**Background**
A firm rents industrial arms by the week to machine shops, which use them to load lathes and mills and for light assembly. It needs a six-axis arm that stands on its existing pedestals and runs from its existing control cabinets. Hirers change often. They knock the arm against doors, splash it with coolant and return it dirty. The price class is middle: cost counts, but a lost hire day counts more. Volume is 2,000 arms a year.

**Goals**
- Carry 10 kg at full reach, with its centre of mass up to 80 mm in front of the tool face and 50 mm to the side.
- Reach 1,101 mm from the base axis to the wrist centre.
- Return to a taught point within 0.05 mm.
- Turn at least 300° about the base axis, and make a loaded half turn, outstretched, within 1.2 s.
- Hold any pose when the power fails.
- Bring two 4 mm air lines and a 24 V signal line to the wrist, with nothing along the arm that can snag.
- Let a technician replace a damaged outer cover on site with hand tools.

**Constraints**
- Pedestal: floor-standing, with four M10 bolts on a 172 mm square and two 6 mm locating pins, one 64 mm to the rear and 94 mm to the left of its centre, the other opposite.
- Tool face: ISO 9409-1-31.5-4-M5.
- Cabinet: 325 V for the motors, 24 V for brakes and electronics.
- To pass machine doors, no more than 280 mm wide anywhere, and 180 mm at the wrist.
- No more than 65 kg, for the depot's hand lift.
- IP65, at 5 to 40 °C.
- The maker is a machine builder. Its mills cut from one square direction per set-up, and assembly is by hand, so special tooling must earn its place at this volume.

The designer's answer:

**What 10 kg asks of each joint**

The payload weighs 98 N. With the arm level, its centre of mass lies 1.245 m from the shoulder axis, which makes 122 N m. The arm's own weight adds an estimated 150 N m. Six axes, the last three meeting in one point, give these loads:

| Axis | Needed, N m | Motor and reduction | Rated / peak, N m | Brake holds, N m |
|---|---|---|---|---|
| 1 | about 305 peak, for the half turn | 5.2 N m, 80:1 | 267 / 675 | 440 |
| 2 | 272 | 3.82 N m, 120:1 | 317 / 802 | 540 |
| 3 | 99 | 1.91 N m, belt 1.25:1, 80:1 | 133 / 395 | 220 |
| 4 | 19 | 0.9 N m, 80:1 | 42 / 96 | 48 |
| 5 | 19 | 0.48 N m, belt 26 to 24 teeth, 101:1 | 28 / 57 | 46 |
| 6 | 5 | 0.42 N m, 80:1 | 22 / 56 | 32 |

The drive figures take 70% efficiency, subtract seal drag and stop at the reducer's own limit. Axis 2 is the tightest. With 80:1 its motor would give only 3.82 × 80 × 0.7 = 214 N m. At 120:1 and 225°/s its reducer turns at 4,500 rpm, above the 4,000 rpm that grease allows in this size, so this one runs in oil. The others are greased for life.

**Reach and layout**

The shoulder stands 25 mm ahead of axis 1. The link arm is 560 mm long, and the forearm runs 515 mm ahead and 25 mm up. Outstretched: 25 + 560 + √(515² + 25²) = 1,101 mm.

| Choice | Taken | Alternative | Why it loses |
|---|---|---|---|
| Gearing | strain wave | planetary with 1 arcmin of play | 0.00029 × 1,190 mm = 0.35 mm at the tool face |
| Axis 3 motor | across the link arm, with a belt | on the joint's axis | reaches 203 mm from the middle; with the other side's 124, 327 mm wide |
| Axis 5 motor | across the wrist, with a belt | on the joint's axis | 95 mm of motor outside the cheek makes about 228 mm |
| Axes 1 and 4 | hollow frameless motor | housed servo on the axis | closes the hole that the harness needs |
| Castings | aluminium | iron, same walls | 6 kg of aluminium castings turned to iron adds 10 kg, and only 7 kg are to spare |

**Joints that also pass cables**

Reducers carry their joints on crossed rollers, except at axis 5. Axes 2 and 3 have a second bearing in the far cheek. At axis 2 its bore is 130 mm, so the motor and both cable bundles pass through it. These bearings sit 0.07 and 0.04 mm tight in their aluminium hubs, to stay tight when hub and bearing are both 40 K warmer.

Axis 5 has no room for a complete reducer. A flat gear set is built into head and wrist, with a ball bearing on each side and a selected shim for end play.

Eight M10 screws on a 68 mm circle hold the axis 2 output. At 70 N m each clamps about 41 kN. With friction of 0.15 they hold 8 × 41 × 0.15 × 34 mm = 1,670 N m, twice the drive's peak.

**A far side that opens**

Column, link arm and wrist each have a bolted side piece on the far side. Without it, the next link could not enter between two closed cheeks. Each piece is centred by its bearing and clocked by one diamond pin. The column's piece is held by friction under two M10 screws: 6.2 kN each, against an estimated 4.4 kN in a full-speed move. Scatter in tightening and friction can use up that margin, so the least grip has still to be worked out, also for a hit on the stops; if it falls short, the joint needs a dowel that bears shear.

**Pieces and processes**

| Pieces | Material | Process | What it asks of the shape |
|---|---|---|---|
| Base, connector box, column, link arm, arm housing, wrist, head, side pieces | aluminium A356 | gravity die casting, milled, painted | draft, cores, 1.5 mm stock; every cut square to the main axes |
| Elbow, wrist, rear and near shoulder covers | PC-ABS | injection moulding | 2.5 mm walls, drafted screw wells |
| Far shoulder cover | aluminium A380 | die casting | spans too far between three screws for plastic |
| Base plate, column lid, belt motor plates | aluminium 5052-H32 | laser cutting | flat |
| Outlet plate, ear plate | aluminium 6061-T6 | milling | cut from plate |
| Motor housings, end shields, axis 2 adapter | aluminium 6061-T6 | turning, drilling | seats reached from the ends |
| Rotor shafts, gear housing, input shaft, tool flange, end housing | steel C45 | turning, milling | round, with flats or holes |
| Stop block | steel C45 | milling | cut from plate |
| Axis 1 cable tube, axis 2 guide, loop tray | acetal | injection moulding | draft |
| Axis 4 tube bush and support | acetal | turning | close fits |
| Axis 4 tube | stainless 304 | sawn | 22 × 1 mm stock |
| Gaskets | NBR, foam | die cutting | flat |
| Resolver board | FR4 | board assembly | four screws |

At 2,000 a year, dies and moulds should pay for the castings and covers, but that sum is still to be done. Flat plates need no tool of their own.

Reducers, motors, brakes, resolvers, bearings, seals, belts, connectors and screws are bought.

**Cables and air**

The harness enters at the connector box and rises through axis 1. It bows through the far shoulder cheek, climbs inside the link arm and passes the elbow bearing and the bore of axis 4. Seven lines share that 20 mm tube: (3 × 5² + 4 × 4²) / 20² = 35% full. Axis 5 is crossed by two flat leads, coiled like a clock spring in a tray and replaceable on their own. Air ends in two unions on the wrist, and the signal socket lies under a removable plate.

**Keeping coolant out**

Lip seals run on hardened sleeves at all six axes, and face seals close the far bearings of axes 2, 3 and 5. At axes 2, 3 and 6 the lip seals keep coolant from the reducers' outputs, which have no other seal against it. Their drag of 1.5, 1.2 and 0.3 N m is small beside the 45, 34 and 17 N m that those drives have to spare. Foam under the covers is squeezed from 1.5 to 1 mm, or from 3 to 2 mm at the shoulder.

**Assembly and service**

1. Build the three frameless drives and the head on the bench.
2. Lower drive 1 into the base, then screw on the column and close its lid.
3. Slide in the link arm, fill the oil, tie the harness and fit the column's side piece.
4. Add the axis 3 drive, arm housing and link side piece, then drive 4 and the wrist.
5. Fit head, belt, shim, wrist side piece and cable loop.
6. Fit the connector box and base plate, then the covers; test for leaks and zero the axes.

Belts, the axis 2 oil plug and the cable loop lie under outer covers. Replacing the main harness means taking off the side pieces.

**Check against the brief**

| Target | Verdict |
|---|---|
| 10 kg, offset 80 and 50 mm | met by calculation; least static margin 317 against 272 N m, own weight estimated |
| Reach 1,101 mm | met, 1,101 mm |
| 0.05 mm repeatability | to be tested |
| 300° at the base | 340° as drawn; what the stronger stops leave is to be checked |
| Half turn in 1.2 s | to be tested; for an estimated 35 kg m², 3.14/5.24 + 5.24/(675/35) = 0.9 s |
| Holds without power | met by calculation while the belts are whole, every brake above its load; not met at axes 3 and 5 once a belt breaks |
| Air and signal, nothing to snag | met, all lines run inside from the connector box to the wrist |
| Covers replaced on site | met, seven covers on hex socket screws from outside |
| Pedestal, tool face, cabinet | met: M10 holes on a 172 mm square, 6 mm pins at 64 and 94 mm; M5 threads on a 31.5 mm circle; 325 and 24 V |
| 280 mm wide, 180 at the wrist | 254 and 152 mm as drawn; to be checked again with the moved brakes |
| 65 kg | 58 kg as drawn, of which about 1 kg is harness; to be added up again with the stronger stops, trailing stop and moved brakes |
| IP65, 5 to 40 °C | to be tested; every turning joint has a lip or face seal against coolant, but the EPDM foam under the shoulder and rear covers swells in oily coolant and must become NBR foam |
| 2,000 a year, middle price | processes chosen for the volume, but not costed; parts, tooling and labour must be priced before release |

Weak spots; the first three must be cured, and the looms proven, before release:

- The mechanical stops bear a drive's peak torque, but not a hit at full speed and load. After one they must be inspected and replaced, which matters with hirers. The stops of axes 1, 2, 3 and 5, with their mountings, must be resized to take it, at axis 1 ½ × 35 × 5.24² = 480 J plus the spinning rotor's energy and the motor's push; that may use some of the 40° to spare at the base. The energies at axes 2, 3 and 5, and the travel and force of every buffer, have still to be worked out.
- The brakes of axes 3 and 5 act through their belts, so a broken belt releases the joint. Both brakes must move to the reducers' input shafts, where 2.2 × 80 = 176 and 0.5 × 101 = 50 N m still hold the loads, with a switch at each belt that cuts its brake's 24 V when the belt breaks; elbow and wrist may grow wider. The brakes' seats, and the room for them beside the pulleys, have still to be worked out.
- Axis 4 has no mechanical stop, so only the controller keeps its cables from twisting too far. It needs a trailing stop, as its travel is 370°.
- The foam seals are not sized for immersion, which IP65 doesn't ask for.
- The looms twist freely at axes 3 and 4, and their life is untested. It must be shown by cycling both axes through their full travel.
- Short upright corners on the castings need a file before painting.

I have yet to draw the stronger stops, the trailing stop and the moved brakes with their belt switches into the model that follows. I won't release it without all three.

design.py (build123d, millimetres) builds the pieces and their assembly, and ends with product, the parts list, where each made piece names the folder of its shop programs. Its other words: bodies: what moves as one, the first standing still; joins: how the copies of a body hold; joints: a tree, each at 0 in the pose drawn; couples: gears, screws, belts and cables; cables: drawn only; order: each copy with the way it comes from, and how far; show: about six seconds of the product at work; stands: false if it is held, hung or bolted down; mounted: what a wall, door or bench holds; carries: the load of its use; yearly: how many are made in a year; spec: the ratings, loads, sizes and flows of such a product; drives: what moves each axis; tools: tool points with their payload. Part 1 of 6:

FILE: design.py
"""Six-axis industrial arm, 1101 mm reach, 10 kg payload.

The arm points along -x. The near side (-y) carries the reducers and belts,
the far side (+y) the harness and the bolted side pieces.
"""

import math
from collections import namedtuple
from functools import cache

from build123d import *


# ---------------------------------------------------------------- axes
SHOULDER_Z, SHOULDER_AHEAD, LINK_L, ARM_RISE, FOREARM_L, FLANGE_L = 400, 25, 560, 25, 515, 90
SHOULDER = Pos(-SHOULDER_AHEAD, 0, SHOULDER_Z)  # origin of the link arm
ELBOW = SHOULDER * Pos(0, 0, LINK_L)  # origin of the arm housing
WRIST = ELBOW * Pos(-FOREARM_L, 0, ARM_RISE)  # origin of wrist body and head
GAP = 1  # between links that turn on each other
STOCK = 1.5  # on cast faces that are machined
NEAR, FAR = -1, 1

# ---------------------------------------------------------------- base
FOOT, FOOT_T, FOOT_R, FOOT_PAD, FOOT_RELIEF = 208, 20, 10, 38, 5
BARREL_R0, BARREL_R, BASE_H = 103, 109, 233
NECK_X, BOX_X = 140, 198  # joint and rear face of the connector box
NECK_TOP, NECK_BELT, NECK_BOTTOM = (79, 210), (95, 95), (63, 13)  # half width and height of its six corners

# ---------------------------------------------------------------- column
SKIRT_Z = BASE_H + GAP
HUB_R, HUB_Y = 88, 49
CHEEK_Y = HUB_Y + GAP
CHEEK_TAPER, CHEEK_BEVEL = 14, 3.5  # loss of radius from the hub to the cheek's face, and the bevel round that face
# height, centre, half length and half width of the ovals that crown skirt and cheeks
COLUMN_ROWS = [*[(z, 0, BARREL_R, BARREL_R) for z in (229, 239, 249, 259)], (289, -2, 112, 109), (319, -10, 132, 112), (349, -19, 176, 119),
               (379, -24, 226, 125), (409, -25, 255, 127), (439, -25, 266, 127), (469, -25, 270, 125), (499, -25, 270, 122)]
COLUMN_SIDE = [(146, 150, 2), (-SHOULDER_AHEAD, SHOULDER_Z, HUB_R + 3), (-118, 298, -40), (-152, 236, 2), (-152, 150, 2)]
SADDLE_Z, RAMP_X, RAMP_RUN, RAMP_FALL = 290, -66, 80, 82
LUG_R, LUG_W, LUG_H, LUG_TIP = 130, 16, 23, 1

# ---------------------------------------------------------------- link arm, from axis 2
ELBOW_R, BOSS_R, ARM_Y = 67, 73, 54
FORK_Y, ELBOW_JOINT_Y, ELBOW_CROWN_Y, ELBOW_CROWN_R = ARM_Y + GAP, 102, 124, 200
RIDGE, RIDGE_Y, BLEND, COVER_BLEND = 4, 22, 3, 4
LINK_SIDE = [(0, 0, HUB_R), (137, 78, -68), (669, 280, -606), (0, LINK_L, ELBOW_R), (-427, 283, -401), (-102, 115, -65)]
COVE_AT = (14, 416)  # the fork swells out of the waist round this point
COVE = [(118, HUB_Y), (86, 63), (63, 104), (48, 128)]  # radius and y
CROTCH_R, SCOOP_R = 106, 42
SCOOPS = [(24, 40, -150, 3), (120, 92, 111, 1.5)]  # for the forearm at the two ends of axis 3: turn, depth, how far out its stop pad lies, and what the pad's seat adds to the wall

# ---------------------------------------------------------------- arm housing, from axis 3
ARM_R, TUBE_R, SEAM_X = 86, 56, -218
ARM_SIDE = [(0, 0, ARM_R), (SEAM_X - 70, ARM_RISE + TUBE_R - 1, 2), (SEAM_X - 70, ARM_RISE - TUBE_R + 1, 2), (-128, -94, -64)]
ARM_CREASE = (45, -12)  # y and fall of the crease between crown and flank

# ---------------------------------------------------------------- wrist and head, from the wrist centre
WRIST_L = FOREARM_L + SEAM_X - GAP
TIP_R, HEAD_Y = 43, 38
SLOT_Y, SLOT_X, SLOT_CORNER = HEAD_Y + GAP, 66, 7
SLOT_NOSE, SLOT_LEAN, SLOT_DEEP = 27, 32, 55  # the slot's back is upright so far from the middle, then leans away from the head
WRIST_JOINT_Y, WRIST_CROWN_Y, WRIST_CROWN_R = 57, 76, 130
WRIST_SIDE = [(WRIST_L + 70, 1 - TUBE_R, 2), (WRIST_L + 70, TUBE_R - 1, 2), (130, -343, 400), (0, 0, TIP_R + 6), (130, 343, 400)]
WRIST_CREASE = (40, -13)
WRIST_COVER_END, WRIST_COVER_H = {NEAR: 139, FAR: 166}, 47
HEAD_FRONT = -54
HEAD_SIDE = [(HEAD_FRONT - 8, -37, 2), (0, 0, 47), (HEAD_FRONT - 8, 37, 2)]

# ---------------------------------------------------------------- fits and screws
LEAD, SLIDE, GLUE_GAP = 0.5, 0.03, 0.05  # lead-in chamfer; play of a sliding fit and of a bonded seat, on the diameter
BEARING_FIT = 0.01  # of a bearing's tight ring on a shaft, about k6; its other ring slides against a wave washer
SHANK_FIT, LAND_PLAY = {2: 0.01, 3: 0.01, 4: 0.02, 6: 0.02, 8: 0.02}, 0.02  # of a diamond pin in its reamed holes: the shank's grip, about p6, and the play of its lands
WARM_FIT = {2: 0.07, 3: 0.04}  # of the support bearings in their aluminium hubs, about P7: still tight 40 K warmer
SHRINK_FIT = {1: 0.1, 4: 0.06, 6: 0.05}  # of the stators in their heated housings: still tight 70 K warmer
WINDING_GAP = 2.5  # of air between the end windings and any metal
SPOT_DEEP, NOTCH_DEEP, MARK_DEEP = 1, 1.5, 0.6  # of a screw's seat in a cast face, of a gauge notch, and of a line mark
PRELOAD_H = 1  # fitted height of those washers
FLAT_DEEP, HUB_RELIEF = 0.8, 0.5  # of the flats on the rotor shafts; between a shaft's end and the floor of its hub
DRILL_POINT, SIDE_MILL_W = 140, 4
PITCH = {2: 0.4, 2.5: 0.45, 3: 0.5, 4: 0.7, 5: 0.8, 6: 1, 8: 1.25, 10: 1.5, 16: 1.5, 30: 1.5}
CLEARANCE = {2: 2.4, 2.5: 2.9, 3: 3.4, 4: 4.5, 5: 5.5, 6: 6.6, 8: 9, 10: 11}
COUNTERBORE = {2: 4.4, 2.5: 5.5, 3: 6.5, 4: 8, 5: 10, 6: 11, 8: 15, 10: 18}
SCREW_HEAD = {2: (3.8, 1.5), 2.5: (4.5, 2), 3: (5.5, 2.5), 4: (7, 3), 5: (8.5, 4), 6: (10, 5), 8: (13, 6), 10: (16, 8)}  # ISO 4762: head and key
WASHER = {"ISO7089 M3": (3.2, 7, 0.5), "ISO7089 M5": (5.3, 10, 1), "ISO7089 M8": (8.4, 16, 1.6), "ISO7089 M10": (10.5, 20, 2), "ISO7092 M10": (10.5, 18, 1.6),
          "NYLON M4": (4.3, 9, 0.8)}  # bore, outside, thickness
WALL, THIN_WALL, COVER_WALL = 6, 5, 2.5  # of the large castings, the small ones and the mouldings
SCOOP_WALL = 3.5  # leaves the motor of axis 3 room to slide for its belt
GASKET_T, GASKET_GAP = 1, 0.85  # rubber between metal faces, free and squeezed
FOAM_T, FOAM_GAP = 1.5, 1  # foam under the moulded covers, free and squeezed
THICK_FOAM_T, THICK_FOAM_GAP = 3, 2  # the same under the shoulder covers and the column's lid
INNER_BLEND, BOSS_BLEND, WELL_BLEND = 3, 1.2, 0.6  # inside the covers: along their creases, and at the roots of their bosses; round the floors of their screw wells
RIB_T, RIB_H, RIB_BLEND = 1.1, 7, 0.7  # the ring rib inside the near shoulder cover: tip, height and root
LINER_BLEND, GATE_FLAT = 0.9, 1  # in the corners of the acetal liners; depth of the flat that keeps a gate's vestige off the bore round it
SEAM = 0.4  # between a casting and its side piece or a sunk cover

# ---------------------------------------------------------------- drives
# Strain wave units on crossed rollers; that of axis 5 is a flat component set, built into head and wrist. Flange: od, ft thick, n screws m on pcd; it seats on z = 0, with its pilot below.
# Output: outd across at outz, on threads om on opcd. shaft: the wave generator's bore, or its stub; hollow: the output's bore.
Reducer = namedtuple("Reducer", "size ratio rated peak od ft pcd n m nose outz outd opcd on om pilot depth shaft hollow grams")
REDUCER = {1: Reducer(40, 80, 268, 675, 175, 14, 158, 12, 6, 140, 30, 118, 72, 8, 10, 140, 26, 48, 46, (3580, 1070, 950)),
           2: Reducer(40, 120, 382, 802, 160, 16, 144, 10, 8, 127, 46, 109, 68, 8, 10, 110, 8, 19, 30, (2600, 1300, 1100)),
           3: Reducer(32, 80, 153, 395, 138, 12, 125, 12, 6, 113, 37, 96, 55, 8, 8, 90, 22, 14, 26, (1700, 880, 620)),
           4: Reducer(20, 80, 44, 96, 95, 8, 84, 12, 3, 74, 19, 62, 40, 8, 4, 74, 16, 28, 25, (580, 220, 100)),
           5: Reducer(20, 100, 28, 57, 70, 6, 64, 12, 3, 58, 14, 32, 27, 12, 3, 70, 0, 8, 22, (70, 30, 55)),
           6: Reducer(17, 80, 29, 56, 79, 12, 72, 8, 3, 64, 17, 55, 47, 8, 3, 62, 14, 10, 12, (390, 155, 75))}
PILOT_DEEP = 2  # of the recess that centres a link on an output
TILT = {1: 849, 4: 187}  # N m that the crossed rollers of the hollow units bear; these two axes have no second bearing
# Axis 5: the housing round the circular spline and the top of its flange; the head's bearing on the near side, and those of the input shaft with their places
GEAR_HOUSING_D, GEAR_FLANGE_Z, GEAR_BEARING, INPUT_BEARING, INPUT_BEARING_Z = 74, 10, (45, 55, 6), (10, 19, 5), (8, 18)
GEAR_SEAL = (75, 82, 4)  # in the wrist's near cheek; it runs on a sleeve on that housing
HEAD_SHIM = (47, 51.6, 1)  # behind the head's far bearing, chosen to leave 0 to 0.02 of end play: each of the two bearings holds the head one way, against shoulders
# The reducers are greased for life, and keep to the speeds that grease allows: 4000 rpm for size 40, 4800 for size 32, 6500 for the small ones.
# That of axis 2 turns at 4500 rpm, and runs in oil: it is filled to the bore of its output, and checked and drawn off there, by a plug under the near shoulder cover.
# What keeps grease and oil in: a lip seal on each input shaft, another on the nose of each hollow shaft, an O-ring on each motor's pilot, and a cap in the output of axis 3
INPUT_SEAL, BORE_SEAL = {1: (50, 58, 4), 2: (22, 35, 7), 4: (30, 37, 4), 6: (12, 18, 3)}, {1: (45, 52, 4), 4: (26, 34, 4)}
O_RING, O_CORD, O_GAP, END_CAP_H, SEAL_STOP_Z = {1: 110, 2: 103, 4: 56, 6: 47}, 1.5, 1.2, 6.5, 1.2
OIL_PLUG = (36, 4, 12, 17)  # collar, its height, length of thread, and key

# Frameless motors in housings of our own: stator, stack, overhang of the windings, air gap diameter, rotor bore;
# housing; tie screws (m, length, count, pcd); bearing; shaft bore; brake (od, length, N m); its screws (m, length, pcd); resolver (od, length); radius at which the stator's lead leaves.
Module = namedtuple("Module", "stator stack overhang gap_d rotor torque od tie bearing bore brake brake_screw resolver socket grams")
MODULE = {1: Module(115, 30, 7, 84, 72, 5.2, 138, (5, 80, 6, 127), (50, 65, 7), 42, (104, 22, 5.5), (4, 30, 94), (80, 14), 51.5, (660, 410, 430, 950, 220)),
          4: Module(60, 20, 6, 44, 37, 0.9, 73, (3, 65, 4, 66.5), (30, 42, 7), 23, (60, 16, 0.6), (3, 25, 54), (47, 10), 26.5, (160, 72, 68, 190, 55)),
          6: Module(50, 14, 5, 32, 26, 0.42, 61, (2.5, 50, 4, 55.5), (12, 21, 5), 0, (42, 16, 0.4), (2.5, 22, 35), (28, 10), 20.5, (69, 43, 30, 130, 30))}
STATOR_RIM, RESOLVER_FLANGE, RING_PILOT = 1, 2, 1.5  # the last: of the pilots that centre brake and resolver
STATOR_SCREW, STATOR_DIMPLE = (4, 6), 1  # a set screw in a dimple of each stack pins and earths it
# Keyed motor sockets: thickness, width and length of the body, half the distance of its two screws, amps a pin; and the hole for the stator's lead in the end shield.
# That of axis 1 stands on the shield. Axes 4 and 6 have flying leads, and twin sockets for two flat plugs each: behind the rear cover, and under the far wrist cover.
Socket = namedtuple("Socket", "thick wide long screws amps hole")
SOCKET = {1: Socket(13, 19, 18, 13, 23, 9), 4: Socket(16, 24, 10, 16, 5, 5), 6: Socket(16, 24, 10, 16, 5, 7)}
SOCKET_EAR, ARM_SOCKET_AT, ARM_SOCKET_X, HEAD_SOCKET_AT, TRAY_Y = 2.5, (2, 10), 48, (58, 0), 52
FLYING, FLYING_D = (4, 6), 3.5  # the loose cores of a small stator, side by side
FLAT_PLUG, PLUG_NOSE, PLUG_FIT = (12, 10, 8), 6, 0.04  # length, width and height of such a plug; what enters the socket, and the grip of its contacts
# The leads of axis 6 end in a round socket in the head's journal. From there two flat leads lie coiled in a tray like a clock spring, and take the turn of axis 5:
# they wind 300 degrees one way and 190 the other, never bend under R 13, and are changed with their plug and the twin socket.
JOURNAL_SOCKET, LOOP_PLUG = (30, 10, 20, 10), (24, 3, 20)  # seat and its depth, barrel and its height; the plug's diameter and both its ends, from the journal's end
LOOP_D, LOOP_R, LOOP_TURNS, LOOP_EXIT, LOOP_Y = 2, (13, 28), 2, -55, (57.5, 64)  # thickness, first and last radius, turns, the angle at which they leave, and their middles
TRAY_D, TRAY_H, TRAY_WALL, TRAY_DRAFT = 62, 15, 1.8, 1

# Housed servo motors with brake and resolver: torque of motor and brake, square, length, pilot, screws, shaft and the thread in its end.
Servo = namedtuple("Servo", "watts torque brake side length pilot pcd m shaft end grams")
SERVO = {2: Servo(1200, 3.82, 4.5, 80, 129, 70, 90, 6, 19, 6, 3700), 3: Servo(600, 1.91, 2.2, 60, 126, 50, 70, 5, 14, 5, 2100), 5: Servo(150, 0.48, 0.5, 40, 95, 30, 46, 4, 8, 3, 720)}
A2_SHAFT_L, A2_HUB_WEB = 36, 4  # from the motor's face to its shaft's end, and from there to the head of the end screw

# Toothed belts: pitch, width, teeth of belt, motor pulley and reducer pulley; back, land and tooth; pulley flange; end screw; y of the pulleys' inner faces.
Belt = namedtuple("Belt", "pitch width teeth motor reducer back land tooth flange m y")
BELT = {3: Belt(5, 15, 90, 24, 30, 1.17, 0.57, 2.06, 1.5, 5, -79), 5: Belt(3, 9, 96, 26, 24, 0.8, 0.38, 1.15, 1.2, 3, -57.5)}
SUPPORT = {2: (130, 165, 18), 3: (80, 100, 10), 5: (40, 52, 7)}  # ball bearings in the far cheeks
FACE_SEAL, FACE_SEAL_W, FACE_SEAL_DEEP = {2: 155, 3: 90, 5: 44}, 4, 2  # bore and groove of the seals whose lips run on those bearings' outer rings
FACE_SEAL_STRETCH = 0.03  # their free bore is so much smaller
LIP_SEAL = {1: (180, 200, 15), 4: (80, 100, 10)}  # DIN 3760 A
SLEEVE_T, SEAL_LEAD, SEAL_RING_Z = 0.5, {1: 5.2, 4: 3}, BASE_H - 13.5  # the hard sleeves that they run on, the 30 degree cones that lead them on, and the end of the column's ring
SLEEVE_FIT = {1: 0.1, 2: 0.04, 3: 0.04, 4: 0.04, 5: 0.04, 6: 0.04}  # of those sleeves on their seats: still tight when cold
# The outputs of the other reducers are kept from coolant by lip seals in column, arm housing and end housing; their sleeves sit on the noses of reducers 2 and 3, and on the tool flange
OUTER_SEAL, OUTER_SEAL_Z = {2: (128, 135, 4), 3: (114, 121, 4), 6: (56, 63, 4)}, {2: 25, 3: 19, 6: 21.3}  # the latter: their open faces, from the seats of the reducers
CABLE_TUBE = {1: (40, 36, 54, 12), 4: (22, 20, 31, 12)}  # outside, bore, collar, and the nose that lines the next link's wall
TUBE_TAIL = {1: 3, 4: 6}  # past the resolver
# The steel tube of axis 4 is pressed into a bush in the output, and turns in a support on the resolver. Both have a lip that covers its edge, and a flared mouth.
BUSH_L, BUSH_FIT, BUSH_LIP, BUSH_MOUTH = 10, 0.1, 0.2, (2.5, 6)  # length in the output, and grip on the tube; the mouth's flare and length
TUBE_SUPPORT, TUBE_PLAY, TUBE_SUPPORT_PCD = (50, 2, 3, 14), 0.2, 42  # diameter, depth of its rim, thickness of its flange, and length
CABLE_GUIDE, GUIDE_RIM_T = (120, 116, 161, 31), 2.8  # outside, bore, collar and nose of the sleeve that turns with the looms inside the bearing of axis 2
TUBE_COLLAR_T, TUBE_DRAFT = 2, 0.55

# where the reducers' flanges seat, each in the coordinates of the link that carries it
DECK_Z, A2_SEAT_Y, A3_SEAT_Y, A4_SEAT_X, A5_SEAT_Y, A6_SEAT_X = SKIRT_Z - REDUCER[1].outz, -31, -FORK_Y, -193, -33, -60
A2_OUT_Y, A3_OUT_Y, A5_OUT_Y = A2_SEAT_Y - REDUCER[2].outz, A3_SEAT_Y + REDUCER[3].outz, A5_SEAT_Y - REDUCER[5].outz
A4_OUT_X, A6_OUT_X = FOREARM_L + A4_SEAT_X - REDUCER[4].outz, A6_SEAT_X - REDUCER[6].outz
A2_WALL_Y, ADAPTER_D, ADAPTER_T = A2_SEAT_Y + 16, 132, 6
MOTOR_DECK_Y, MOTOR_PLATE_T = {3: -70, 5: -49}, {3: 4, 5: 3}
A3_BELT_LEAN = 5.5  # the motor lies behind the link's centre line
MOTOR_TURN = {2: 180, 3: -30, 5: 90}  # each servo's plugs look toward the harness

# ---------------------------------------------------------------- side pieces, covers and fittings
COLUMN_SPLIT_Z, LINK_SPLIT_Y, LINK_SPLIT_Z, WRIST_SPLIT_Y, WRIST_SPLIT_X = 244, 33, 286, 27, 284
FLOOR_Z, LID, LID_T, LID_SEAT_Z = SKIRT_Z + 12, (120, 99), 3, SADDLE_Z + 0.5  # the column's floor; the lid over its screws, and that lid's milled seat
LID_HOLE, LID_SCREWS, LID_SPACER = (101, 86), (50, 33), (4.3, 8, THICK_FOAM_GAP)  # the opening's diameter and its width across flats
COLUMN_WINDOW, GROMMET_RIM, GROMMET_T = (-17, 27, 256, 284), 3, 2  # for the harness, and the recess for its grommet's collar
WINDOW_Z = sum(COLUMN_WINDOW[2:]) / 2
# The far cheek shares the torque of axis 1, and is held by the friction under two screws. They stand as far apart as their washers pass the cover's opening.
SIDE_SCREWS, SIDE_SEAT_D, SIDE_WALL, SIDE_BOSS_R = [(-37, 272), (41, 272)], 18.5, 15, 9  # those screws and their seats; the column's wall and bosses that hold their threads
SHOULDER_COVER_R = 68
SHOULDER_COVER = [(50, 264, 8), (-SHOULDER_AHEAD, SHOULDER_Z, SHOULDER_COVER_R), (-116, 300, -58), (-46, 262, 6)]  # the far one; the near one is round
REAR_COVER = [(-16, -32, 12), (16, -32, 12), (16, 52, 12), (-16, 52, 12)]  # on the arm housing, seen from behind
RECESS, SHOULDER_RECESS, LEDGE = COVER_WALL + FOAM_GAP, COVER_WALL + THICK_FOAM_GAP, 6  # of the sunk covers
BASE_PLATE_D, BASE_PLATE_T, BASE_MOUTH = 192, 2, 168
FOOT_BOLT, FOOT_PINS, FOOT_JACKS = 86, [(64, -94), (-64, 94)], [(62, 95), (-62, -95)]  # bolts, locating pins, and threads that jack the foot off them
FOOT_PIN = (6, 30)  # they stand in the foot until they are driven into the machine's frame
FOOT_SEAT_Z, FOOT_SEAT_AT, FOOT_SEAT_D = 18.5, 107.5, 82  # the corners are faced flat for four M10 x 35 hexagon bolts and their washers
BOLT_NICHE = (12, 10.5, 84)  # in the neck over each rear bolt: half its width, its depth past the bolt, and its top
STOP_X, STOP_Z, STOP_W, STOP_SHOE, STOP_POST, STOP_TOP = (112, 137), 213, 88, 18, 13, 262
BUFFER_D, BUFFER_H, BUFFER_M, BUFFER_STUD, BUFFER_X = 12, 5, 5, 6, 119
# Polyurethane pads, where the links would meet: length, width and thickness. Those of axes 2 and 3 are bonded into cast pockets over a thickened wall
# The stops bear a drive's peak torque; they are not sized for a hit at full speed and load, and are replaced after one
PAD = {"wide": (28, 80, 10), "16 mm": (20, 56, 16), "5 mm": (24, 30, 5), "3 mm": (12, 20, 3)}
COLUMN_POCKET, SCOOP_POCKET, FRONT_PAD_AT, REAR_PAD_X = 2.5, 1.5, 25, 84
WRIST_STOP = (80.5, -52, 8)  # x of its face, z and y of its two buffers
PAD_D, ARM_PAD, WRIST_PAD = 32, (-60, ARM_R + 2), (208, TUBE_R + 3)  # fixing pads on the forearm's back: x and height
PAD_HOLES = [(0, -8), (0, 8)]
COLUMN_PAD = (6, 276, 112)  # x, z and reach of the oval pad on the near side
# Axes 1, 2, 3 and 5 are zeroed in the pose as drawn: the probe pushes a cartridge's pin across the gap into a notch of the next link.
# Axes 4 and 6 have line marks, which tell the motor's turn; the resolver gives the rest.
GAUGE_L, GAUGE_Z = 15, STOP_TOP - 8  # from a cartridge's seat to the tip of its pin, drawn in; height of that of axis 1
DIMPLE = (2, 2, 4.4)  # the notch of axis 1 is a 90 degree countersink in the column's skirt: drill, depth and mouth
GAUGE = {2: (95, 41, -CHEEK_Y - GAUGE_L), 3: (78, 155, -FORK_Y - GAUGE_L), 5: (49.5, 224, -SLOT_Y - GAUGE_L)}  # radius, angle and y
GAUGE_TAIL = [(14, -36), (7, -17)]  # the lug of axis 3 runs out in a fin over the elbow: how far inward, and how many degrees on
ARM_PIN, ARM_PIN_Y, ARM_HOLES = (-108, 34), 1 - ARM_Y, [(-186, 16), (-186, 34)]
OUTLET, OUTLET_W, OUTLET_Y, OUTLET_T, AIR_PORTS = (188, 0), 42, -58, 3, [(163, -34), (163, 34)]
OUTLET_SOCKET = (22, 4)  # the recess for the flange of the socket under the plate
PLUG_D = 50  # the driver reaches the screws of axis 4 through here
WRIST_BORE, WRIST_WALL = 28, 11  # of the wall that those screws clamp; their seat is faced through its bore
EAR_AT, EAR_R = [(y, z) for y in (-33, 33) for z in (-31, 31)], 4.5
CAP_D, CAP_FRONT, CAP_WALL, CAP_SINK = 80, -83.5, 1.2, 3.2  # the end housing, and how deep its screws lie in the ear plate
TOOL_PCD, TOOL_PILOT, TOOL_RECESS, TOOL_DISC = 31.5, 40, 20, 5  # ISO 9409-1-31.5-4-M5; 6.5 of the pilot stand free of the end housing
MOTOR_SOCKET, DATA_SOCKET, USER_SOCKET, BOX_AIR, EARTH = (36, 114), (0, 46), (-36, 46), [(-48, 112), (-48, 84)], (36, 50)  # y and z on the connector box
PROBE_SOCKET = (-18, 128)  # for the zeroing probe, under a cap
LOCK_WASHER_T = 0.6  # under each earth screw
COLUMN_EARTH, COLUMN_EARTH_Z, SIDE_EARTH, SIDE_EARTH_Y = (41, 0), FLOOR_Z + 1, (-40, 312), 61  # the earth screws of the column and its side piece, each on a bare boss
# The harness is tied to a cast horn in each link. In the link's coordinates: the middle of the looms, their heading,
# the side that the horn lies on, the foot of its post, and the number of looms.
LOOM_PITCH, LOOM_APART, LOOM_R, HORN_R, HORN_L, TIE_T, TIE_W = 5, 8, 7.75, 2.5, 11, 1.3, 4.8
HUB_LOOM_Z, MOTOR_TIE_Y = -48, 66  # the looms pass under the motor of axis 2, and are tied to it
Tie = namedtuple("Tie", "at heading side foot looms")
TIES = {"Base": Tie((122, 0, 82), (-1, 0, -0.8), (0, -1, 0), (115, -9, 17), 2), "Link arm": Tie((12, -6, 280), (0, 0, 1), (0, -1, 0), (12, -46, 288), 2),
        "Link side piece": Tie((7, 86, 470), (0, 0, 1), (0, -1, 0), (7, 58, 478), 2), "Wrist body": Tie((244, 0, 17.5), (1, 0, 0), (0, 0, 1), (252, 0, 54), 1)}
BOARD, BOARD_T, BOARD_X, BOARD_Z, BOARD_INSET = (100, 44), 1.6, 184, 161, 4


# ================================================================ shapes that many pieces share
def spot(axis, u, v, w):
    """The point (u, v) of a sketch across that axis, w along it."""
    return Vector(*{"x": (w, u, v), "y": (u, w, v), "z": (u, v, w)}[axis])


def outline(circles, grow=0.0, axis="y", w=0.0):
    """A closed line of arcs and tangents, anticlockwise round circles (u, v, r); r < 0 is a hollow. grow offsets it."""
    normals = []
    for (u0, v0, r0), (u1, v1, r1) in zip(circles, circles[1:] + circles[:1]):
        a = math.atan2(v1 - v0, u1 - u0) - math.acos((r0 - r1) / math.hypot(u1 - u0, v1 - v0))
        normals.append(Vector(math.cos(a), math.sin(a)))
    arcs = []
    for (u, v, r), before, after in zip(circles, normals[-1:] + normals[:-1], normals):
        radius = max(r + grow, 1) if r > 0 else min(r + grow, -1)
        centre = Vector(u, v) + (before + after) * ((r + grow - radius) / (1 + before.dot(after)) if radius != r + grow else 0)
        start = math.atan2(before.Y, before.X)
        sweep = math.copysign((math.copysign(1, r) * (math.atan2(after.Y, after.X) - start)) % math.tau, r)
        arcs.append([spot(axis, centre.X + radius * math.cos(start + k * sweep), centre.Y + radius * math.sin(start + k * sweep), w) for k in (0, 0.5, 1)])
    return Wire([edge for arc, following in zip(arcs, arcs[1:] + arcs[:1]) for edge in (Edge.make_three_point_arc(*arc), Edge.make_line(arc[2], following[0]))])


def slab(circles, *runs, grow=0.0, axis="y"):
    """An outline lofted along an axis. A run is a list of (position, offset): two give a straight wall, more a crown; runs meet in a crease."""
    rings = [[outline(circles, offset + grow, axis, w) for w, offset in run] for run in runs]
    walls = [face for ring in rings for face in Shell.make_loft(ring, ruled=len(ring) == 2).faces()]
    return Solid(Shell([Face(rings[0][0]), *walls, Face(rings[-1][-1])]))


def oblong(length, width, r):
    """The corners of a rounded rectangle round the origin."""
    return [(u * (length / 2 - r), v * (width / 2 - r), r) for u, v in ((-1, -1), (1, -1), (1, 1), (-1, 1))]


def steps(*rows):
    """Straight runs from row to row."""
    return [list(pair) for pair in zip(rows, rows[1:])]


def both_ways(*rows):
    """Rows from the middle outward, mirrored about the middle."""
    return [(-w, offset) for w, offset in rows[::-1] if w] + list(rows)


def block(x0, x1, y0, y1, z0, z1):
    (x0, x1), (y0, y1), (z0, z1) = sorted((x0, x1)), sorted((y0, y1)), sorted((z0, z1))
    return Solid.make_box(x1 - x0, y1 - y0, z1 - z0, Plane((x0, y0, z0)))


def beyond(y, side):
    return block(-900, 900, side * y, side * 300, -900, 900)


def rod(axis, u, v, w0, w1, r, r1=None):
    """A cylinder, or a cone to radius r1, from w0 to w1 along an axis."""
    plane = Plane(spot(axis, u, v, w0), z_dir=spot(axis, 0, 0, w1 - w0))
    return Solid.make_cylinder(r, abs(w1 - w0), plane) if r1 is None else Solid.make_cone(r, r1, abs(w1 - w0), plane)


def prism(axis, points, w0, w1):
    return Solid.extrude(Face(Wire.make_polygon([spot(axis, u, v, w0) for u, v in points])), spot(axis, 0, 0, w1 - w0))


def polar(r, angle, at=(0, 0)):
    return at[0] + r * math.cos(math.radians(angle)), at[1] + r * math.sin(math.radians(angle))


def ring_of(pcd, n, start=0.0):
    return [polar(pcd / 2, start + k * 360 / n) for k in range(n)]


def crown(side, y, r, tip, toward):
    """The crowned face of a long cover: a barrel of radius r that touches y, from tip toward a second point, domed past the tip."""
    start, way = Vector(tip[0], side * (y - r), tip[1]), Vector(toward[0] - tip[0], 0, toward[1] - tip[1]).normalized()
    out = Vector(0, -side, 0)
    far_end = start + way * 400
    edges = [Edge.make_three_point_arc(start - way * r, start + (out - way).normalized() * r, start + out * r),
             *Wire.make_polygon([start + out * r, far_end + out * r, far_end, start - way * r], close=False).edges()]
    return Solid.revolve(Face(Wire(edges)), 360, Axis(start, way))


def creases(body, angle=20):
    """The edges at which a body's faces meet at more than that angle."""
    faces_at = {}
    for face in body.faces():
        for edge in face.edges():
            faces_at.setdefault(edge, []).append(face)
    return [edge for edge, (a, *b) in faces_at.items() if b and a.normal_at(edge @ 0.5).get_angle(b[0].normal_at(edge @ 0.5)) > angle]


def axis_of(way):
    """"-Y" gives ("y", -1)."""
    return way[1].lower(), 1 if way[0] == "+" else -1


def facing(way, u, v, w):
    """A place at (u, v, w) whose z looks that way."""
    axis, sign = axis_of(way)
    return Location(Plane(spot(axis, u, v, w), x_dir=spot(axis, 1, 0, 0), z_dir=spot(axis, 0, 0, sign)))


def past(way, w):
    """All beyond a face that stands along the die's pull: it leaves machining stock, with draft from y = 0."""
    axis, sign = axis_of(way)
    ridge = [(w + sign * (STOCK + 0.7 - 2.6 * abs(k)), 200 * k) for k in (-1, 0, 1)] + [(w + sign * 900, 200), (w + sign * 900, -200)]
    return prism("z", ridge, -900, 900) if axis == "x" else prism("x", [(y, z) for z, y in ridge], -900, 900)


def eased(profile, *corners, size=LEAD):
    """A half section (r, z) with those corners chamfered."""
    points = []
    for k, p in enumerate(profile):
        ends = (profile[k - 1], profile[(k + 1) % len(profile)]) if k in corners else ()
        points += [tuple(a + (b - a) * size / math.dist(p, q) for a, b in zip(p, q)) for q in ends] or [p]
    return points


def turned(profile, *blends):
    """The body that a half section (r, z) sweeps round z; a blend is a corner and its radius."""
    with BuildPart() as body:
        with BuildSketch(Plane.XZ) as section:
            Polygon(*profile, align=None)
            for corner, radius in blends:
                fillet(section.vertices().sort_by_distance(corner)[0], radius)
        revolve(axis=Axis.Z)
    return body.part


# ================================================================ machined features; the programs are written from the same lists
# The tool comes from way; at holds (u, v) points, top and floor lie along its axis.
Cut = namedtuple("Cut", "kind way at d top floor more", defaults=(None,))


def flat(way, u0, u1, v0, v1, floor, height=4, r=10):
    return Cut("flat", way, [(u0, v0), (u1, v1)], 2 * r, floor + axis_of(way)[1] * height, floor)


def bore(way, at, d, top, floor, cored=0):
    return Cut("bore", way, [at], d, top, floor, cored)


def seat(way, at, d, top, floor, cored=0):
    """An H7 bore with a lead-in."""
    return Cut("seat", way, [at], d, top, floor, cored)


def ring_seat(way, at, d, top, floor, inner):
    """The same round a middle that stays standing, up to the diameter inner."""
    return Cut("ring", way, [at], d, top, floor, inner)


def lead(way, at, d, top):
    """The lead-in at the other mouth of a seat."""
    return Cut("lead", way, [at], d, top, top - axis_of(way)[1])


def spigot(way, at, d, top, floor, out):
    """An h7 pilot with a lead-in, cleared out to the diameter out."""
    return Cut("spigot", way, [at], d, top, floor, out)


def cone(way, at, d, top, length):
    """A 30 degree lead at the end of a pilot, which opens a lip seal."""
    return Cut("cone", way, [at], d, top, top - axis_of(way)[1] * length)


def notch(way, start, end, top, depth, over=0.3):
    """A 90 degree vee; the metal beside it stands no more than over above top."""
    sign = axis_of(way)[1]
    return Cut("notch", way, [start, end], 2 * (depth + over), top + sign * over, top - sign * depth)


def spotted(way, points, d, top, floor):
    return Cut("spot", way, points, d, top, floor)


def drilled(way, points, d, top, floor):
    return Cut("drill", way, points, d, top, floor)


def reamed(way, points, d, top, depth):
    return Cut("ream", way, points, d, top, top - axis_of(way)[1] * depth)


def threads(way, points, m, top, depth):
    return Cut("tap", way, points, m, top, top - axis_of(way)[1] * depth)


def tapped(b):
    """The threads that a set of screws goes into, two pitches past their tips."""
    return threads(b.way, b.at, b.m, b.face, b.length - abs(b.seat - b.face) + 2 * PITCH[b.m])


def cleared(b, top=None):
    """The holes that a set of screws passes, counterbored from top if that is given."""
    hole = drilled(b.way, b.at, CLEARANCE[b.m], b.seat, b.face - axis_of(b.way)[1] * 0.5)
    return [hole] if top is None else [spotted(b.way, b.at, COUNTERBORE[b.m], top, b.seat), hole]


def pilot_of(cut):
    """Diameter and full depth of the drill that goes before a tap or reamer."""
    depth = abs(cut.top - cut.floor)
    return {"tap": (round(cut.d - PITCH.get(cut.d, 1), 2), depth + 1.6 * PITCH.get(cut.d, 1)), "ream": (cut.d - 0.2, depth + 1)}.get(cut.kind, (cut.d, depth))


def cutters(cut):
    """The solids that a feature takes away."""
    axis, sign = axis_of(cut.way)
    depth, r, over = abs(cut.top - cut.floor), cut.d / 2, STOCK + 1.5
    if cut.kind == "flat":
        (u0, v0), (u1, v1) = cut.at
        return [slab([(u0 + r, v0 + r, r), (u1 - r, v0 + r, r), (u1 - r, v1 - r, r), (u0 + r, v1 - r, r)], [(cut.floor, 0), (cut.top, 0)], axis=axis)]
    if cut.kind == "notch":
        (u0, v0), (u1, v1) = cut.at
        turn, length = math.degrees(math.atan2(v1 - v0, u1 - u0)), math.dist(*cut.at)
        rims = [Wire([edge for (u, v), out in (((u0, v0), turn + 180), ((u1, v1), turn)) for edge in (
            Edge.make_three_point_arc(*[spot(axis, *polar(size, out + k, (u, v)), w) for k in (-90, 0, 90)]),
            Edge.make_line(spot(axis, *polar(size, out + 90, (u, v)), w), spot(axis, *polar(-length, out, polar(size, out + 90, (u, v))), w)))]) for size, w in ((0.05, cut.floor + sign * 0.05), (r, cut.top))]
        return [Solid.make_loft(rims, True)]
    if cut.kind in ("under", "back"):  # a side mill faces the far side of a flange, from its rim or through its bore
        return posts(axis, cut.at, cut.top, cut.floor, r)
    if cut.kind == "cone":
        slope = math.tan(math.radians(30))
        section = [(r + slope, -depth - 1), (r + slope, 0.5), (r - slope * (depth + 0.5), 0.5)]
    elif cut.kind == "journal":  # a pilot in a groove
        section = [(r, -depth), (cut.more / 2, -depth), (cut.more / 2, LEAD), (r - 2 * LEAD, LEAD), (r, -LEAD)]
    elif cut.kind in ("seat", "ring", "lead"):
        inner = cut.more / 2 if cut.kind == "ring" else 0
        section = [(inner, -depth), (r, -depth), (r, -LEAD), (r + LEAD, 0), (r + LEAD, 0.01), (inner, 0.01)]
    elif cut.kind == "spigot":
        section = [(r, -depth), (cut.more / 2, -depth), (cut.more / 2, over), (0, over), (0, 0), (r - LEAD, 0), (r, -LEAD)]
    elif cut.kind == "round":  # a face that leaves a round step standing
        section = [(r, -depth), (cut.more / 2, -depth), (cut.more / 2, 0), (r, 0)]
    elif cut.kind in ("bore", "spot"):
        section = [(0, -depth), (r, -depth), (r, 0), (0, 0)]
    else:
        d, deep = pilot_of(cut)
        section = [(0, -deep - d / 2 / math.tan(math.radians(DRILL_POINT / 2))), (d / 2, -deep), *([(d / 2, -depth), (r, -depth)] if deep > depth else []), (r, 0), (0, 0)]
    tool = turned(section)
    return [facing(cut.way, u, v, cut.top) * tool for u, v in cut.at]


def machine(cuts):
    """Takes the features out of the part that is being built: faces and bores first, then seats, then holes."""
    for kinds in (("flat", "round", "spot", "under", "back"), ("bore",), ("seat", "spigot"), ("journal", "ring"), ("lead", "cone", "notch"), ("drill", "tap", "ream")):
        if tools := [tool for cut in cuts if cut.kind in kinds for tool in cutters(cut)]:
            add(tools, mode=Mode.SUBTRACT, clean=False)


# ================================================================ the skin, from which castings and covers are cut
def neck_outline(dip):
    """The six corners of the connector box, and the middle of its roof, which dips by so much."""
    (ty, tz), (by, bz), (ly, lz), r = NECK_TOP, NECK_BELT, NECK_BOTTOM, 6
    roof = (0, tz - dip + 60, -60) if dip > 0 else (0, tz - dip - 60, 60)
    return [(0, lz + 59, 60), (ly - r, lz + r, r), (by - 20, bz, 20), (ty - r, tz - r, r), roof, (r - ty, tz - r, r), (20 - by, bz, 20), (r - ly, lz + r, r)]


def bolt_niches(wall=0.0):
    half, deep, top = (v + wall for v in BOLT_NICHE)
    rim = [(FOOT_BOLT + u * (half - 7), z, 7) for u, z in ((-1, FOOT_T + 14), (1, FOOT_T + 14), (1, top - 7), (-1, top - 7))]
    return [slab(rim, [(side * (FOOT_BOLT - deep), -0.5), (side * FOOT, 3)]) for side in (NEAR, FAR)]


def base_skin():
    corner, lean = FOOT / 2 - FOOT_R, 1.1
    plan = [(corner - lean, -corner, FOOT_R), (corner, 0, FOOT_R), (corner - lean, corner, FOOT_R), (lean - corner, corner, FOOT_R), (-corner, 0, FOOT_R), (lean - corner, -corner, FOOT_R)]
    with BuildPart() as skin:
        add(prism("x", [(-FOOT, -9), (FOOT, -9), (FOOT, FOOT_T - 1.6 * lean), (0, FOOT_T + lean / 2), (-FOOT, FOOT_T - 1.6 * lean)], -FOOT, FOOT))
        add(rod("z", 0, 0, FOOT_T - 3, FOOT_T + 8, BARREL_R0 + 14, BARREL_R0 - 3))  # blend of foot and barrel
        add(slab(plan, [(-10, 0), (40, 0)], axis="z"), mode=Mode.INTERSECT)
        add(rod("z", 0, 0, 10, BASE_H + 4, BARREL_R0, BARREL_R))
        add(slab(neck_outline(-1), [(20, -3), (NECK_X + 4, 0)], axis="x") - bolt_niches())
        add(prism("z", [(90, -STOP_W / 2 - 2), (STOP_X[1], -STOP_W / 2 - 2), (STOP_X[1] + 1, 0), (STOP_X[1], STOP_W / 2 + 2), (90, STOP_W / 2 + 2)], STOP_Z - 8, STOP_Z + 4) - past("+Z", STOP_Z))
        add([past("-Z", 0), past("+Z", BASE_H), past("+X", NECK_X)], mode=Mode.SUBTRACT)
    return skin.part


def box_skin(wall=0.0):
    rows = ((NECK_X - 1 - wall, 1, 0), (BOX_X + (STOCK if not wall else -wall), 20, -4))
    return Solid.make_loft([outline(neck_outline(dip), grow - wall, "x", x) for x, dip, grow in rows], True)


@cache
def column_ovals(wall=0.0):
    """The crowned body that runs from the round skirt up into the faces of the cheeks."""
    quarters = [(polar(1, turn - 45), polar(math.sqrt(2), turn), polar(1, turn + 45)) for turn in range(0, 360, 90)]
    return Solid.make_loft([Wire([Edge.make_bezier(*[(x + u * (a - wall), v * (b - wall), z) for u, v in arc], weights=[1, math.sqrt(0.5), 1]) for arc in quarters]) for z, x, a, b in COLUMN_ROWS])


def column_profile(wall=0.0):
    return slab(COLUMN_SIDE, *steps(*both_ways((0, -1.5), (CHEEK_Y - 3, -2.8), (CHEEK_Y + 80, -3 - CHEEK_TAPER))), grow=-wall)


def saddle_gap(wall=0.0):
    """Where the link arm swings between the cheeks; wall < 0 leaves stock on them."""
    drop = max(wall, 0)
    ramp = [(RAMP_X + 0.4 * drop, SADDLE_Z - drop), (RAMP_X - RAMP_RUN + 0.4 * drop, SADDLE_Z - RAMP_FALL - drop)]
    return prism("y", [(150, SADDLE_Z - drop), *ramp, (-160, 520), (150, 520)], -CHEEK_Y - wall, CHEEK_Y + wall)


@cache
def column_skin(wall=0.0):
    with BuildPart() as skin:
        add(column_ovals(wall and wall + 2))
        add(column_profile(wall), mode=Mode.INTERSECT)
        if not wall:
            chamfer([e for e in creases(skin.part) if (e @ 0.5).Z > SKIRT_Z], CHEEK_BEVEL)
    return skin.part


@cache
def link_swell(wall=0.0):
    """Seen from the front: the waist, and the coves out to the fork."""
    (r0, y0), (rm, ym), (r1, y1), (r2, y2) = COVE
    x, z = COVE_AT
    with BuildPart() as swell:
        with BuildSketch(Plane.XY.offset(z)):
            with BuildLine():
                for side in (NEAR, FAR):
                    ThreePointArc((x + r0 - wall, side * (y0 - wall - 0.5)), (x + rm - 0.7 * wall, side * (ym - 0.7 * wall)), (x + r1 - wall, side * (y1 - 0.3 * wall)))
                    Polyline((x + r1 - wall, side * (y1 - 0.3 * wall)), (x + r2 - wall, side * y2), (x, side * y2))
                Line((x + r0 - wall, y0 - wall - 0.5), (x + r0 - wall, wall + 0.5 - y0))
                Line((x, y2), (x, -y2))
            make_face()
        revolve(axis=Axis((x, 0, z), (0, 1, 0)))
        add(block(-150, 150, -y2 - 1, y2 + 1, z + 5, LINK_L + 100))
        add(block(-150, 150, wall - HUB_Y, HUB_Y - wall, -100, LINK_L))
    return swell.part


@cache
def link_skin(wall=0.0):
    reach = ELBOW_JOINT_Y + STOCK + 2 * wall
    with BuildPart() as skin:
        add(slab(LINK_SIDE, *steps((0, RIDGE), (RIDGE_Y, 0.6), (reach, -0.6)), grow=-wall))
        add(link_swell(wall), mode=Mode.INTERSECT)
        if not wall:
            fillet([e for e in creases(skin.part, 25) if RIDGE_Y < (e @ 0.5).Y < ELBOW_JOINT_Y], BLEND)
        mirror(about=Plane.XZ)
    return skin.part


@cache
def elbow_cover_skin(side, wall=0.0):
    bevel = steps((side * (ELBOW_JOINT_Y - 6), -0.3), (side * (ELBOW_JOINT_Y + 5 - 0.4 * wall), -0.7), (side * (ELBOW_JOINT_Y + 25 - 0.4 * wall), -28))
    with BuildPart() as skin:
        add(slab(LINK_SIDE, *bevel, grow=-wall))
        add(link_swell(wall), mode=Mode.INTERSECT)
        add(crown(side, ELBOW_CROWN_Y - wall, ELBOW_CROWN_R - wall, (0, LINK_L), COVE_AT), mode=Mode.INTERSECT)
        fillet([e for e in creases(skin.part, 8) if side * (e @ 0.5).Y > ELBOW_JOINT_Y + 1], INNER_BLEND if wall else COVER_BLEND)
    return skin.part


@cache
def fork_gap(wall=0.0, floor=0.0):
    """Where the arm housing swings: round its barrel, and a scoop for the forearm at each end of its travel; floor: the wall under a scoop."""
    half, r = FORK_Y + wall, SCOOP_R + wall
    with BuildPart() as gap:
        add(block(-150, 150, -half, half, LINK_L - CROTCH_R - wall, LINK_L + 150))
        for turn, deep, *_ in SCOOPS:
            u = deep + floor - r
            scoop = slab([(-60, r - half, r), (u, r - half, r), (u, half - r, r), (-60, half - r, r)], [(0, 0), (300 if turn > 90 else -300, 0)], axis="z")
            add(scoop.moved(Location((0, 0, LINK_L), (0, turn, 0))))
    return gap.part


def crowned(circles, crease, half, flank, wall=0.0):
    """Forearm section: a crowned back and belly, a crease, and crowned flanks."""
    y, fall = crease[0] - 0.6 * wall, crease[1] + 0.25 * wall
    half, flank = half - wall, flank + wall
    side = [(y, fall), (y + 0.75 * (half - y), (fall + flank) / 2), (half, flank)]
    return slab(circles, [(-w, offset) for w, offset in side[::-1]], [(-y, fall), (0, 0), (y, fall)], side, grow=-wall)


@cache
def arm_crown(wall=0.0):
    return crowned(ARM_SIDE, ARM_CREASE, ARM_Y - 0.2, -46, wall)


def arm_skin():
    with BuildPart() as skin:
        add(arm_crown())
        add(rod("x", 0, ARM_RISE, SEAM_X - 5, 200, TUBE_R - 2, TUBE_R + 120), mode=Mode.INTERSECT)  # chamfer to the round seam
        add(past("-X", SEAM_X), mode=Mode.SUBTRACT)
        add([rod("y", 0, 0, side * 38, side * (ARM_Y + STOCK), BOSS_R + 2, BOSS_R + 0.5) for side in (NEAR, FAR)])
    return skin.part


def wrist_cover_outline(side):
    end, h = WRIST_COVER_END[side], WRIST_COVER_H
    return [(end - 18, 13 - h, 13), (end - 120, 0, 120), (end - 18, h - 13, 13), (0, 0, TIP_R)]


def wrist_pad(side, wall=0.0):
    """The flat-faced pad under a wrist cover."""
    return slab(wrist_cover_outline(side), [(side * 12, 1.2), (side * (WRIST_JOINT_Y + STOCK + 2 * wall), 0)], grow=-wall)


@cache
def wrist_cover_skin(side, wall=0.0):
    rows = [(WRIST_JOINT_Y - 6, 0.2), (WRIST_JOINT_Y + 4 - 0.4 * wall, -0.1), (WRIST_JOINT_Y + 21 - 0.4 * wall, -17)]
    with BuildPart() as skin:
        add(slab(wrist_cover_outline(side), *steps(*[(side * y, offset) for y, offset in rows]), grow=-wall))
        add(crown(side, WRIST_CROWN_Y - wall, WRIST_CROWN_R - wall, (0, 0), (WRIST_L, 0)), mode=Mode.INTERSECT)
        fillet([e for e in creases(skin.part, 8) if side * (e @ 0.5).Y > WRIST_JOINT_Y + 1], INNER_BLEND if wall else COVER_BLEND)
    return skin.part


@cache
def wrist_crown(wall=0.0):
    return crowned(WRIST_SIDE, WRIST_CREASE, TUBE_R - 1, -44, wall)


def wrist_taper(wall=0.0):
    """The chamfer to the round seam."""
    return rod("x", 0, 0, WRIST_L + 5, -100, TUBE_R - 3 - wall, TUBE_R + 150 - wall)

@cache
def wrist_skin():
    with BuildPart() as skin:
        add(wrist_crown())
        add(wrist_taper(), mode=Mode.INTERSECT)
        add(past("+X", WRIST_L), mode=Mode.SUBTRACT)
        add([wrist_pad(side) for side in (NEAR, FAR)])
        add([rod("y", *p, 1, SCREWS["wrist seam"].seat + SPOT_DEEP, 4.3, 3.6) for p in SCREWS["wrist seam"].at])
    return skin.part


def wrist_slot(wall=0.0):
    """Where the head swings."""
    y, c, nose = SLOT_Y + wall, SLOT_CORNER + 0.6 * wall, SLOT_NOSE - 0.3 * wall
    levels = [(SLOT_X + wall + max(abs(z) - nose, 0) * math.tan(math.radians(SLOT_LEAN)), z) for z in (-SLOT_DEEP, -nose, nose, SLOT_DEEP)]
    return Solid.make_loft([Wire.make_polygon([(-80, -y, z), (x - c, -y, z), (x, c - y, z), (x, y - c, z), (x - c, y, z), (-80, y, z)]) for x, z in levels], True)


# ================================================================ places of the drives, and every set of screws
def belt_span(n):
    """Centre distance at which the belt of axis n is taut."""
    b = BELT[n]
    free, step = b.pitch * (b.teeth - (b.motor + b.reducer) / 2), b.pitch * (b.reducer - b.motor) / math.pi
    return (free + math.sqrt(free ** 2 - 2 * step ** 2)) / 4


def pulley_length(n):
    return BELT[n].width + 1.3 + 2 * BELT[n].flange


def pulley_bore_depth(n):
    return pulley_length(n) - BELT[n].m - 3.5


def module_levels(n):
    """Rearward from the reducer: back of the front wall, stator's shoulder, housing's end, shield's back, brake's back and resolver's back."""
    m = MODULE[n]
    wall = -m.bearing[2] - 3
    shoulder = wall - m.overhang - WINDING_GAP
    end = shoulder - m.stack - m.overhang - WINDING_GAP - 2
    shield = end - m.bearing[2] - 2
    return wall, shoulder, end, shield, shield - m.brake[1], shield - m.brake[1] - m.resolver[1]


def flange_holes(n):
    r = REDUCER[n]
    holes = ring_of(r.pcd, r.n, 0 if n == 5 else 180 / r.n)
    return [p for p in holes if abs(p[1]) > 0.4 * r.pcd] if n == 5 else holes  # in the head only these have metal under them


def output_holes(n):
    return ring_of(REDUCER[n].opcd, REDUCER[n].on, 180 / REDUCER[n].on)


def about(centre, points):
    return [(centre[0] + u, centre[1] + v) for u, v in points]


def socket_holes(n, centre):
    return about(centre, [(0, s * SOCKET[n].screws) for s in (-1, 1)])


AXIS, A2_AT, A3_AT, A4_AT = (0, 0), (-SHOULDER_AHEAD, SHOULDER_Z), (0, LINK_L), (0, ARM_RISE)
MOTOR_AT = {3: polar(belt_span(3), A3_BELT_LEAN - 90, A3_AT), 5: (belt_span(5), 0)}
FLOOR = Location()
DRIVE = {1: Pos(0, 0, DECK_Z), 2: SHOULDER * facing("-Y", *AXIS, A2_SEAT_Y), 3: SHOULDER * facing("+Y", *A3_AT, A3_SEAT_Y),
         4: ELBOW * facing("-X", *A4_AT, A4_SEAT_X), 5: WRIST * facing("-Y", *AXIS, A5_SEAT_Y), 6: WRIST * facing("-X", *AXIS, A6_SEAT_X)}
BELT_FRAME, BELT_AXIS, BELT_TURN = {3: SHOULDER, 5: WRIST}, {3: A3_AT, 5: AXIS}, {3: A3_BELT_LEAN - 90, 5: 0}
SERVO_FACE = {2: SHOULDER * facing("-Y", *AXIS, A2_WALL_Y + ADAPTER_T), **{n: BELT_FRAME[n] * facing("-Y", *MOTOR_AT[n], MOTOR_DECK_Y[n]) for n in BELT}}
MOTOR = {**{n: DRIVE[n] * Pos(0, 0, -REDUCER[n].depth) for n in MODULE},
         **{n: SERVO_FACE[n] * Rot(0, 0, MOTOR_TURN[n]) for n in SERVO}}

# A set of screws: size, the way their heads look, where they stand, the face that they clamp, the face where the thread starts; in a frame, on a body; their washers.
# All are class 10.9, and go in with medium thread locker; those of the PC-ABS covers, which it would crack, go in dry with a nylon patch.
# Machined faces that meet without a gasket are wetted with anaerobic flange sealant.
Screws = namedtuple("Screws", "m length way at seat face frame body washer", defaults=(None,))
BOX_JOINT_X, ELBOW_RIM_Y, WRIST_RIM_Y = NECK_X + GASKET_GAP, ELBOW_JOINT_Y + FOAM_GAP, WRIST_JOINT_Y + FOAM_GAP
LID_Z, OUTLET_PLATE_Y, HEAD_SOCKET_Y = LID_SEAT_Z + THICK_FOAM_GAP, OUTLET_Y - GASKET_GAP, TRAY_Y + TRAY_WALL
ELBOW_SCREWS = [(0, LINK_L + 57), (-56, 554), (57, 554), (-45, 484), (55, 484), (-36, 428), (54, 430)]
ELBOW_EYES = ELBOW_SCREWS[3:5]  # these two lie in wider recesses
OUTLET_SCREWS = ring_of(44, 4, 45)
SHOULDER_PCD = 108
SHOULDER_SCREWS = {NEAR: [(about(A2_AT, ring_of(SHOULDER_PCD, 3, 90)), 110)], FAR: [([polar(54, 114, A2_AT)], 114), ([(-34, 288), (36, 290)], 92)]}  # points, and the y of their bosses
REAR_SCREWS = [([(0, 48)], 58), ([(0, -28)], 72)]  # points, and the x of their bosses
SIDES = {NEAR: "near", FAR: "far"}
OUT = {NEAR: "-Y", FAR: "+Y"}
SCREWS = {
    "base plate": Screws(4, 10, "-Z", ring_of(180, 12, 15), FOOT_RELIEF, FOOT_RELIEF + BASE_PLATE_T + GASKET_GAP, FLOOR, "base"),
    "box": Screws(5, 60, "+X", [(s * y, z) for s in (-1, 1) for y, z in ((66, 193), (81, 96), (53, 28))], BOX_X - 7, NECK_X, FLOOR, "base"),
    "board": Screws(3, 8, "-X", [(s * (BOARD[0] / 2 - BOARD_INSET), BOARD_Z + t * (BOARD[1] / 2 - BOARD_INSET)) for s in (-1, 1) for t in (-1, 1)], BOARD_X - BOARD_T, BOARD_X, FLOOR, "base"),
    "motor socket": Screws(3, 8, "+X", about(MOTOR_SOCKET, [(y, z) for y in (-27, 27) for z in (-27, 27)]), BOX_X + 4, BOX_X, FLOOR, "base"),
    "earth": Screws(5, 8, "-X", [EARTH], BOARD_X - 1 - LOCK_WASHER_T, BOARD_X, FLOOR, "base"),
    "stop": Screws(6, 20, "+Z", [(sum(STOP_X) / 2, y) for y in (-32, 32)], STOP_Z + STOP_SHOE - 7, STOP_Z, FLOOR, "base"),
    "flange 1": Screws(6, 25, "+Z", flange_holes(1), DECK_Z + REDUCER[1].ft, DECK_Z, FLOOR, "base"),
    "output 1": Screws(10, 25, "+Z", output_holes(1), FLOOR_Z - SPOT_DEEP, SKIRT_Z, FLOOR, "column"),
    "column earth": Screws(5, 8, "+Z", [COLUMN_EARTH], COLUMN_EARTH_Z + 1 + LOCK_WASHER_T, COLUMN_EARTH_Z, FLOOR, "column"),
    "side earth": Screws(5, 8, "+Y", [SIDE_EARTH], SIDE_EARTH_Y + 1 + LOCK_WASHER_T, SIDE_EARTH_Y, FLOOR, "column"),
    "lid": Screws(4, 12, "+Z", [(u * LID_SCREWS[0], v * LID_SCREWS[1]) for u in (-1, 1) for v in (-1, 1)], LID_Z + LID_T, LID_SEAT_Z, FLOOR, "column"),
    "column side": Screws(10, 25, "+Y", SIDE_SCREWS, CHEEK_Y + 9 - SPOT_DEEP, CHEEK_Y, FLOOR, "column", "ISO7092 M10"),
    "output 2": Screws(10, 25, "-Y", about(A2_AT, output_holes(2)), A2_OUT_Y - 12 + SPOT_DEEP, A2_OUT_Y, FLOOR, "column", "ISO7089 M10"),
    "flange 2": Screws(8, 30, "-Y", flange_holes(2), A2_SEAT_Y - REDUCER[2].ft, A2_SEAT_Y, SHOULDER, "link arm"),
    "adapter": Screws(6, 16, "+Y", ring_of(120, 4, 45), A2_WALL_Y + ADAPTER_T, A2_WALL_Y, SHOULDER, "link arm"),
    "motor 2": Screws(6, 20, "-Z", ring_of(SERVO[2].pcd, 4, 45), -SERVO[2].side / 8, 0, MOTOR[2], "link arm"),
    "input 2": Screws(SERVO[2].end, 16, "+Z", [AXIS], A2_SHAFT_L + A2_HUB_WEB, A2_SHAFT_L, MOTOR[2], "rotor 2"),
    "flange 3": Screws(6, 22, "+Y", about(A3_AT, flange_holes(3)), A3_SEAT_Y + REDUCER[3].ft, A3_SEAT_Y, SHOULDER, "link arm"),
    "motor 3": Screws(5, 10, "+Z", ring_of(SERVO[3].pcd, 4, 45), MOTOR_PLATE_T[3], 0, MOTOR[3], "link arm"),
    "plate 3": Screws(5, 12, "-Y", [(x, z) for x in (-2, 21) for z in (456, 476)], MOTOR_DECK_Y[3] - MOTOR_PLATE_T[3], MOTOR_DECK_Y[3], SHOULDER, "link arm", "ISO7089 M5"),
    "link side": Screws(6, 20, "+Y", [(-14, LINK_SPLIT_Z + 11), (50, LINK_SPLIT_Z + 11), (44, 330), (48, 384)], LINK_SPLIT_Y + 8, LINK_SPLIT_Y, SHOULDER, "link arm"),
    "output 3": Screws(8, 20, "+Y", output_holes(3), A3_OUT_Y + 10 - SPOT_DEEP, A3_OUT_Y, ELBOW, "arm housing", "ISO7089 M8"),
    "flange 4": Screws(3, 14, "-X", about(A4_AT, flange_holes(4)), A4_SEAT_X - REDUCER[4].ft, A4_SEAT_X, ELBOW, "arm housing"),
    "output 4": Screws(4, 16, "-X", output_holes(4), A4_OUT_X - WRIST_WALL + STOCK, A4_OUT_X, WRIST, "wrist"),
    "wrist side": Screws(4, 16, "+Y", [(x, s * z) for x, z in ((273, 42), (207, 42), (118, 33)) for s in (-1, 1)], WRIST_SPLIT_Y + 8, WRIST_SPLIT_Y, WRIST, "wrist"),
    "wrist seam": Screws(3, 14, "+Y", [(129, s * 52) for s in (-1, 1)], WRIST_SPLIT_Y + 8, WRIST_SPLIT_Y, WRIST, "wrist"),
    "motor 5": Screws(4, 8, "+Z", ring_of(SERVO[5].pcd, 4, 45), MOTOR_PLATE_T[5], 0, MOTOR[5], "wrist"),
    "plate 5": Screws(3, 8, "-Y", [(x, z) for x in (90, 102) for z in (-29, 29)], MOTOR_DECK_Y[5] - MOTOR_PLATE_T[5], MOTOR_DECK_Y[5], WRIST, "wrist", "ISO7089 M3"),
    "output 5": Screws(3, 12, "-Y", output_holes(5), 3 - WRIST_JOINT_Y, A5_OUT_Y, WRIST, "wrist"),
    "outlet": Screws(3, 8, "-Y", about(OUTLET, OUTLET_SCREWS), OUTLET_PLATE_Y - OUTLET_T, OUTLET_Y, WRIST, "wrist"),
    "flange 5": Screws(3, 16, "-Y", flange_holes(5), A5_SEAT_Y - GEAR_FLANGE_Z, A5_SEAT_Y, WRIST, "head"),
    "ears": Screws(3, 12, "-X", EAR_AT, A6_SEAT_X, HEAD_FRONT, WRIST, "head"),
    "flange 6": Screws(3, 20, "+X", flange_holes(6), HEAD_FRONT - CAP_SINK, A6_SEAT_X - REDUCER[6].ft, WRIST, "head"),
    "output 6": Screws(3, 6, "-X", output_holes(6), A6_OUT_X - TOOL_DISC + 3, A6_OUT_X, WRIST, "flange"),
    "socket 1": Screws(3, 8, "-Z", socket_holes(1, (MODULE[1].socket + 1, 0)), module_levels(1)[3] - SOCKET_EAR, module_levels(1)[3], MOTOR[1], "base"),
    "socket 4": Screws(3, 8, "+X", socket_holes(4, ARM_SOCKET_AT), ARM_SOCKET_X + SOCKET_EAR, ARM_SOCKET_X, ELBOW, "arm housing"),
    "socket 6": Screws(3, 12, "+Y", socket_holes(6, HEAD_SOCKET_AT), HEAD_SOCKET_Y + SOCKET_EAR, TRAY_Y, WRIST, "wrist"),
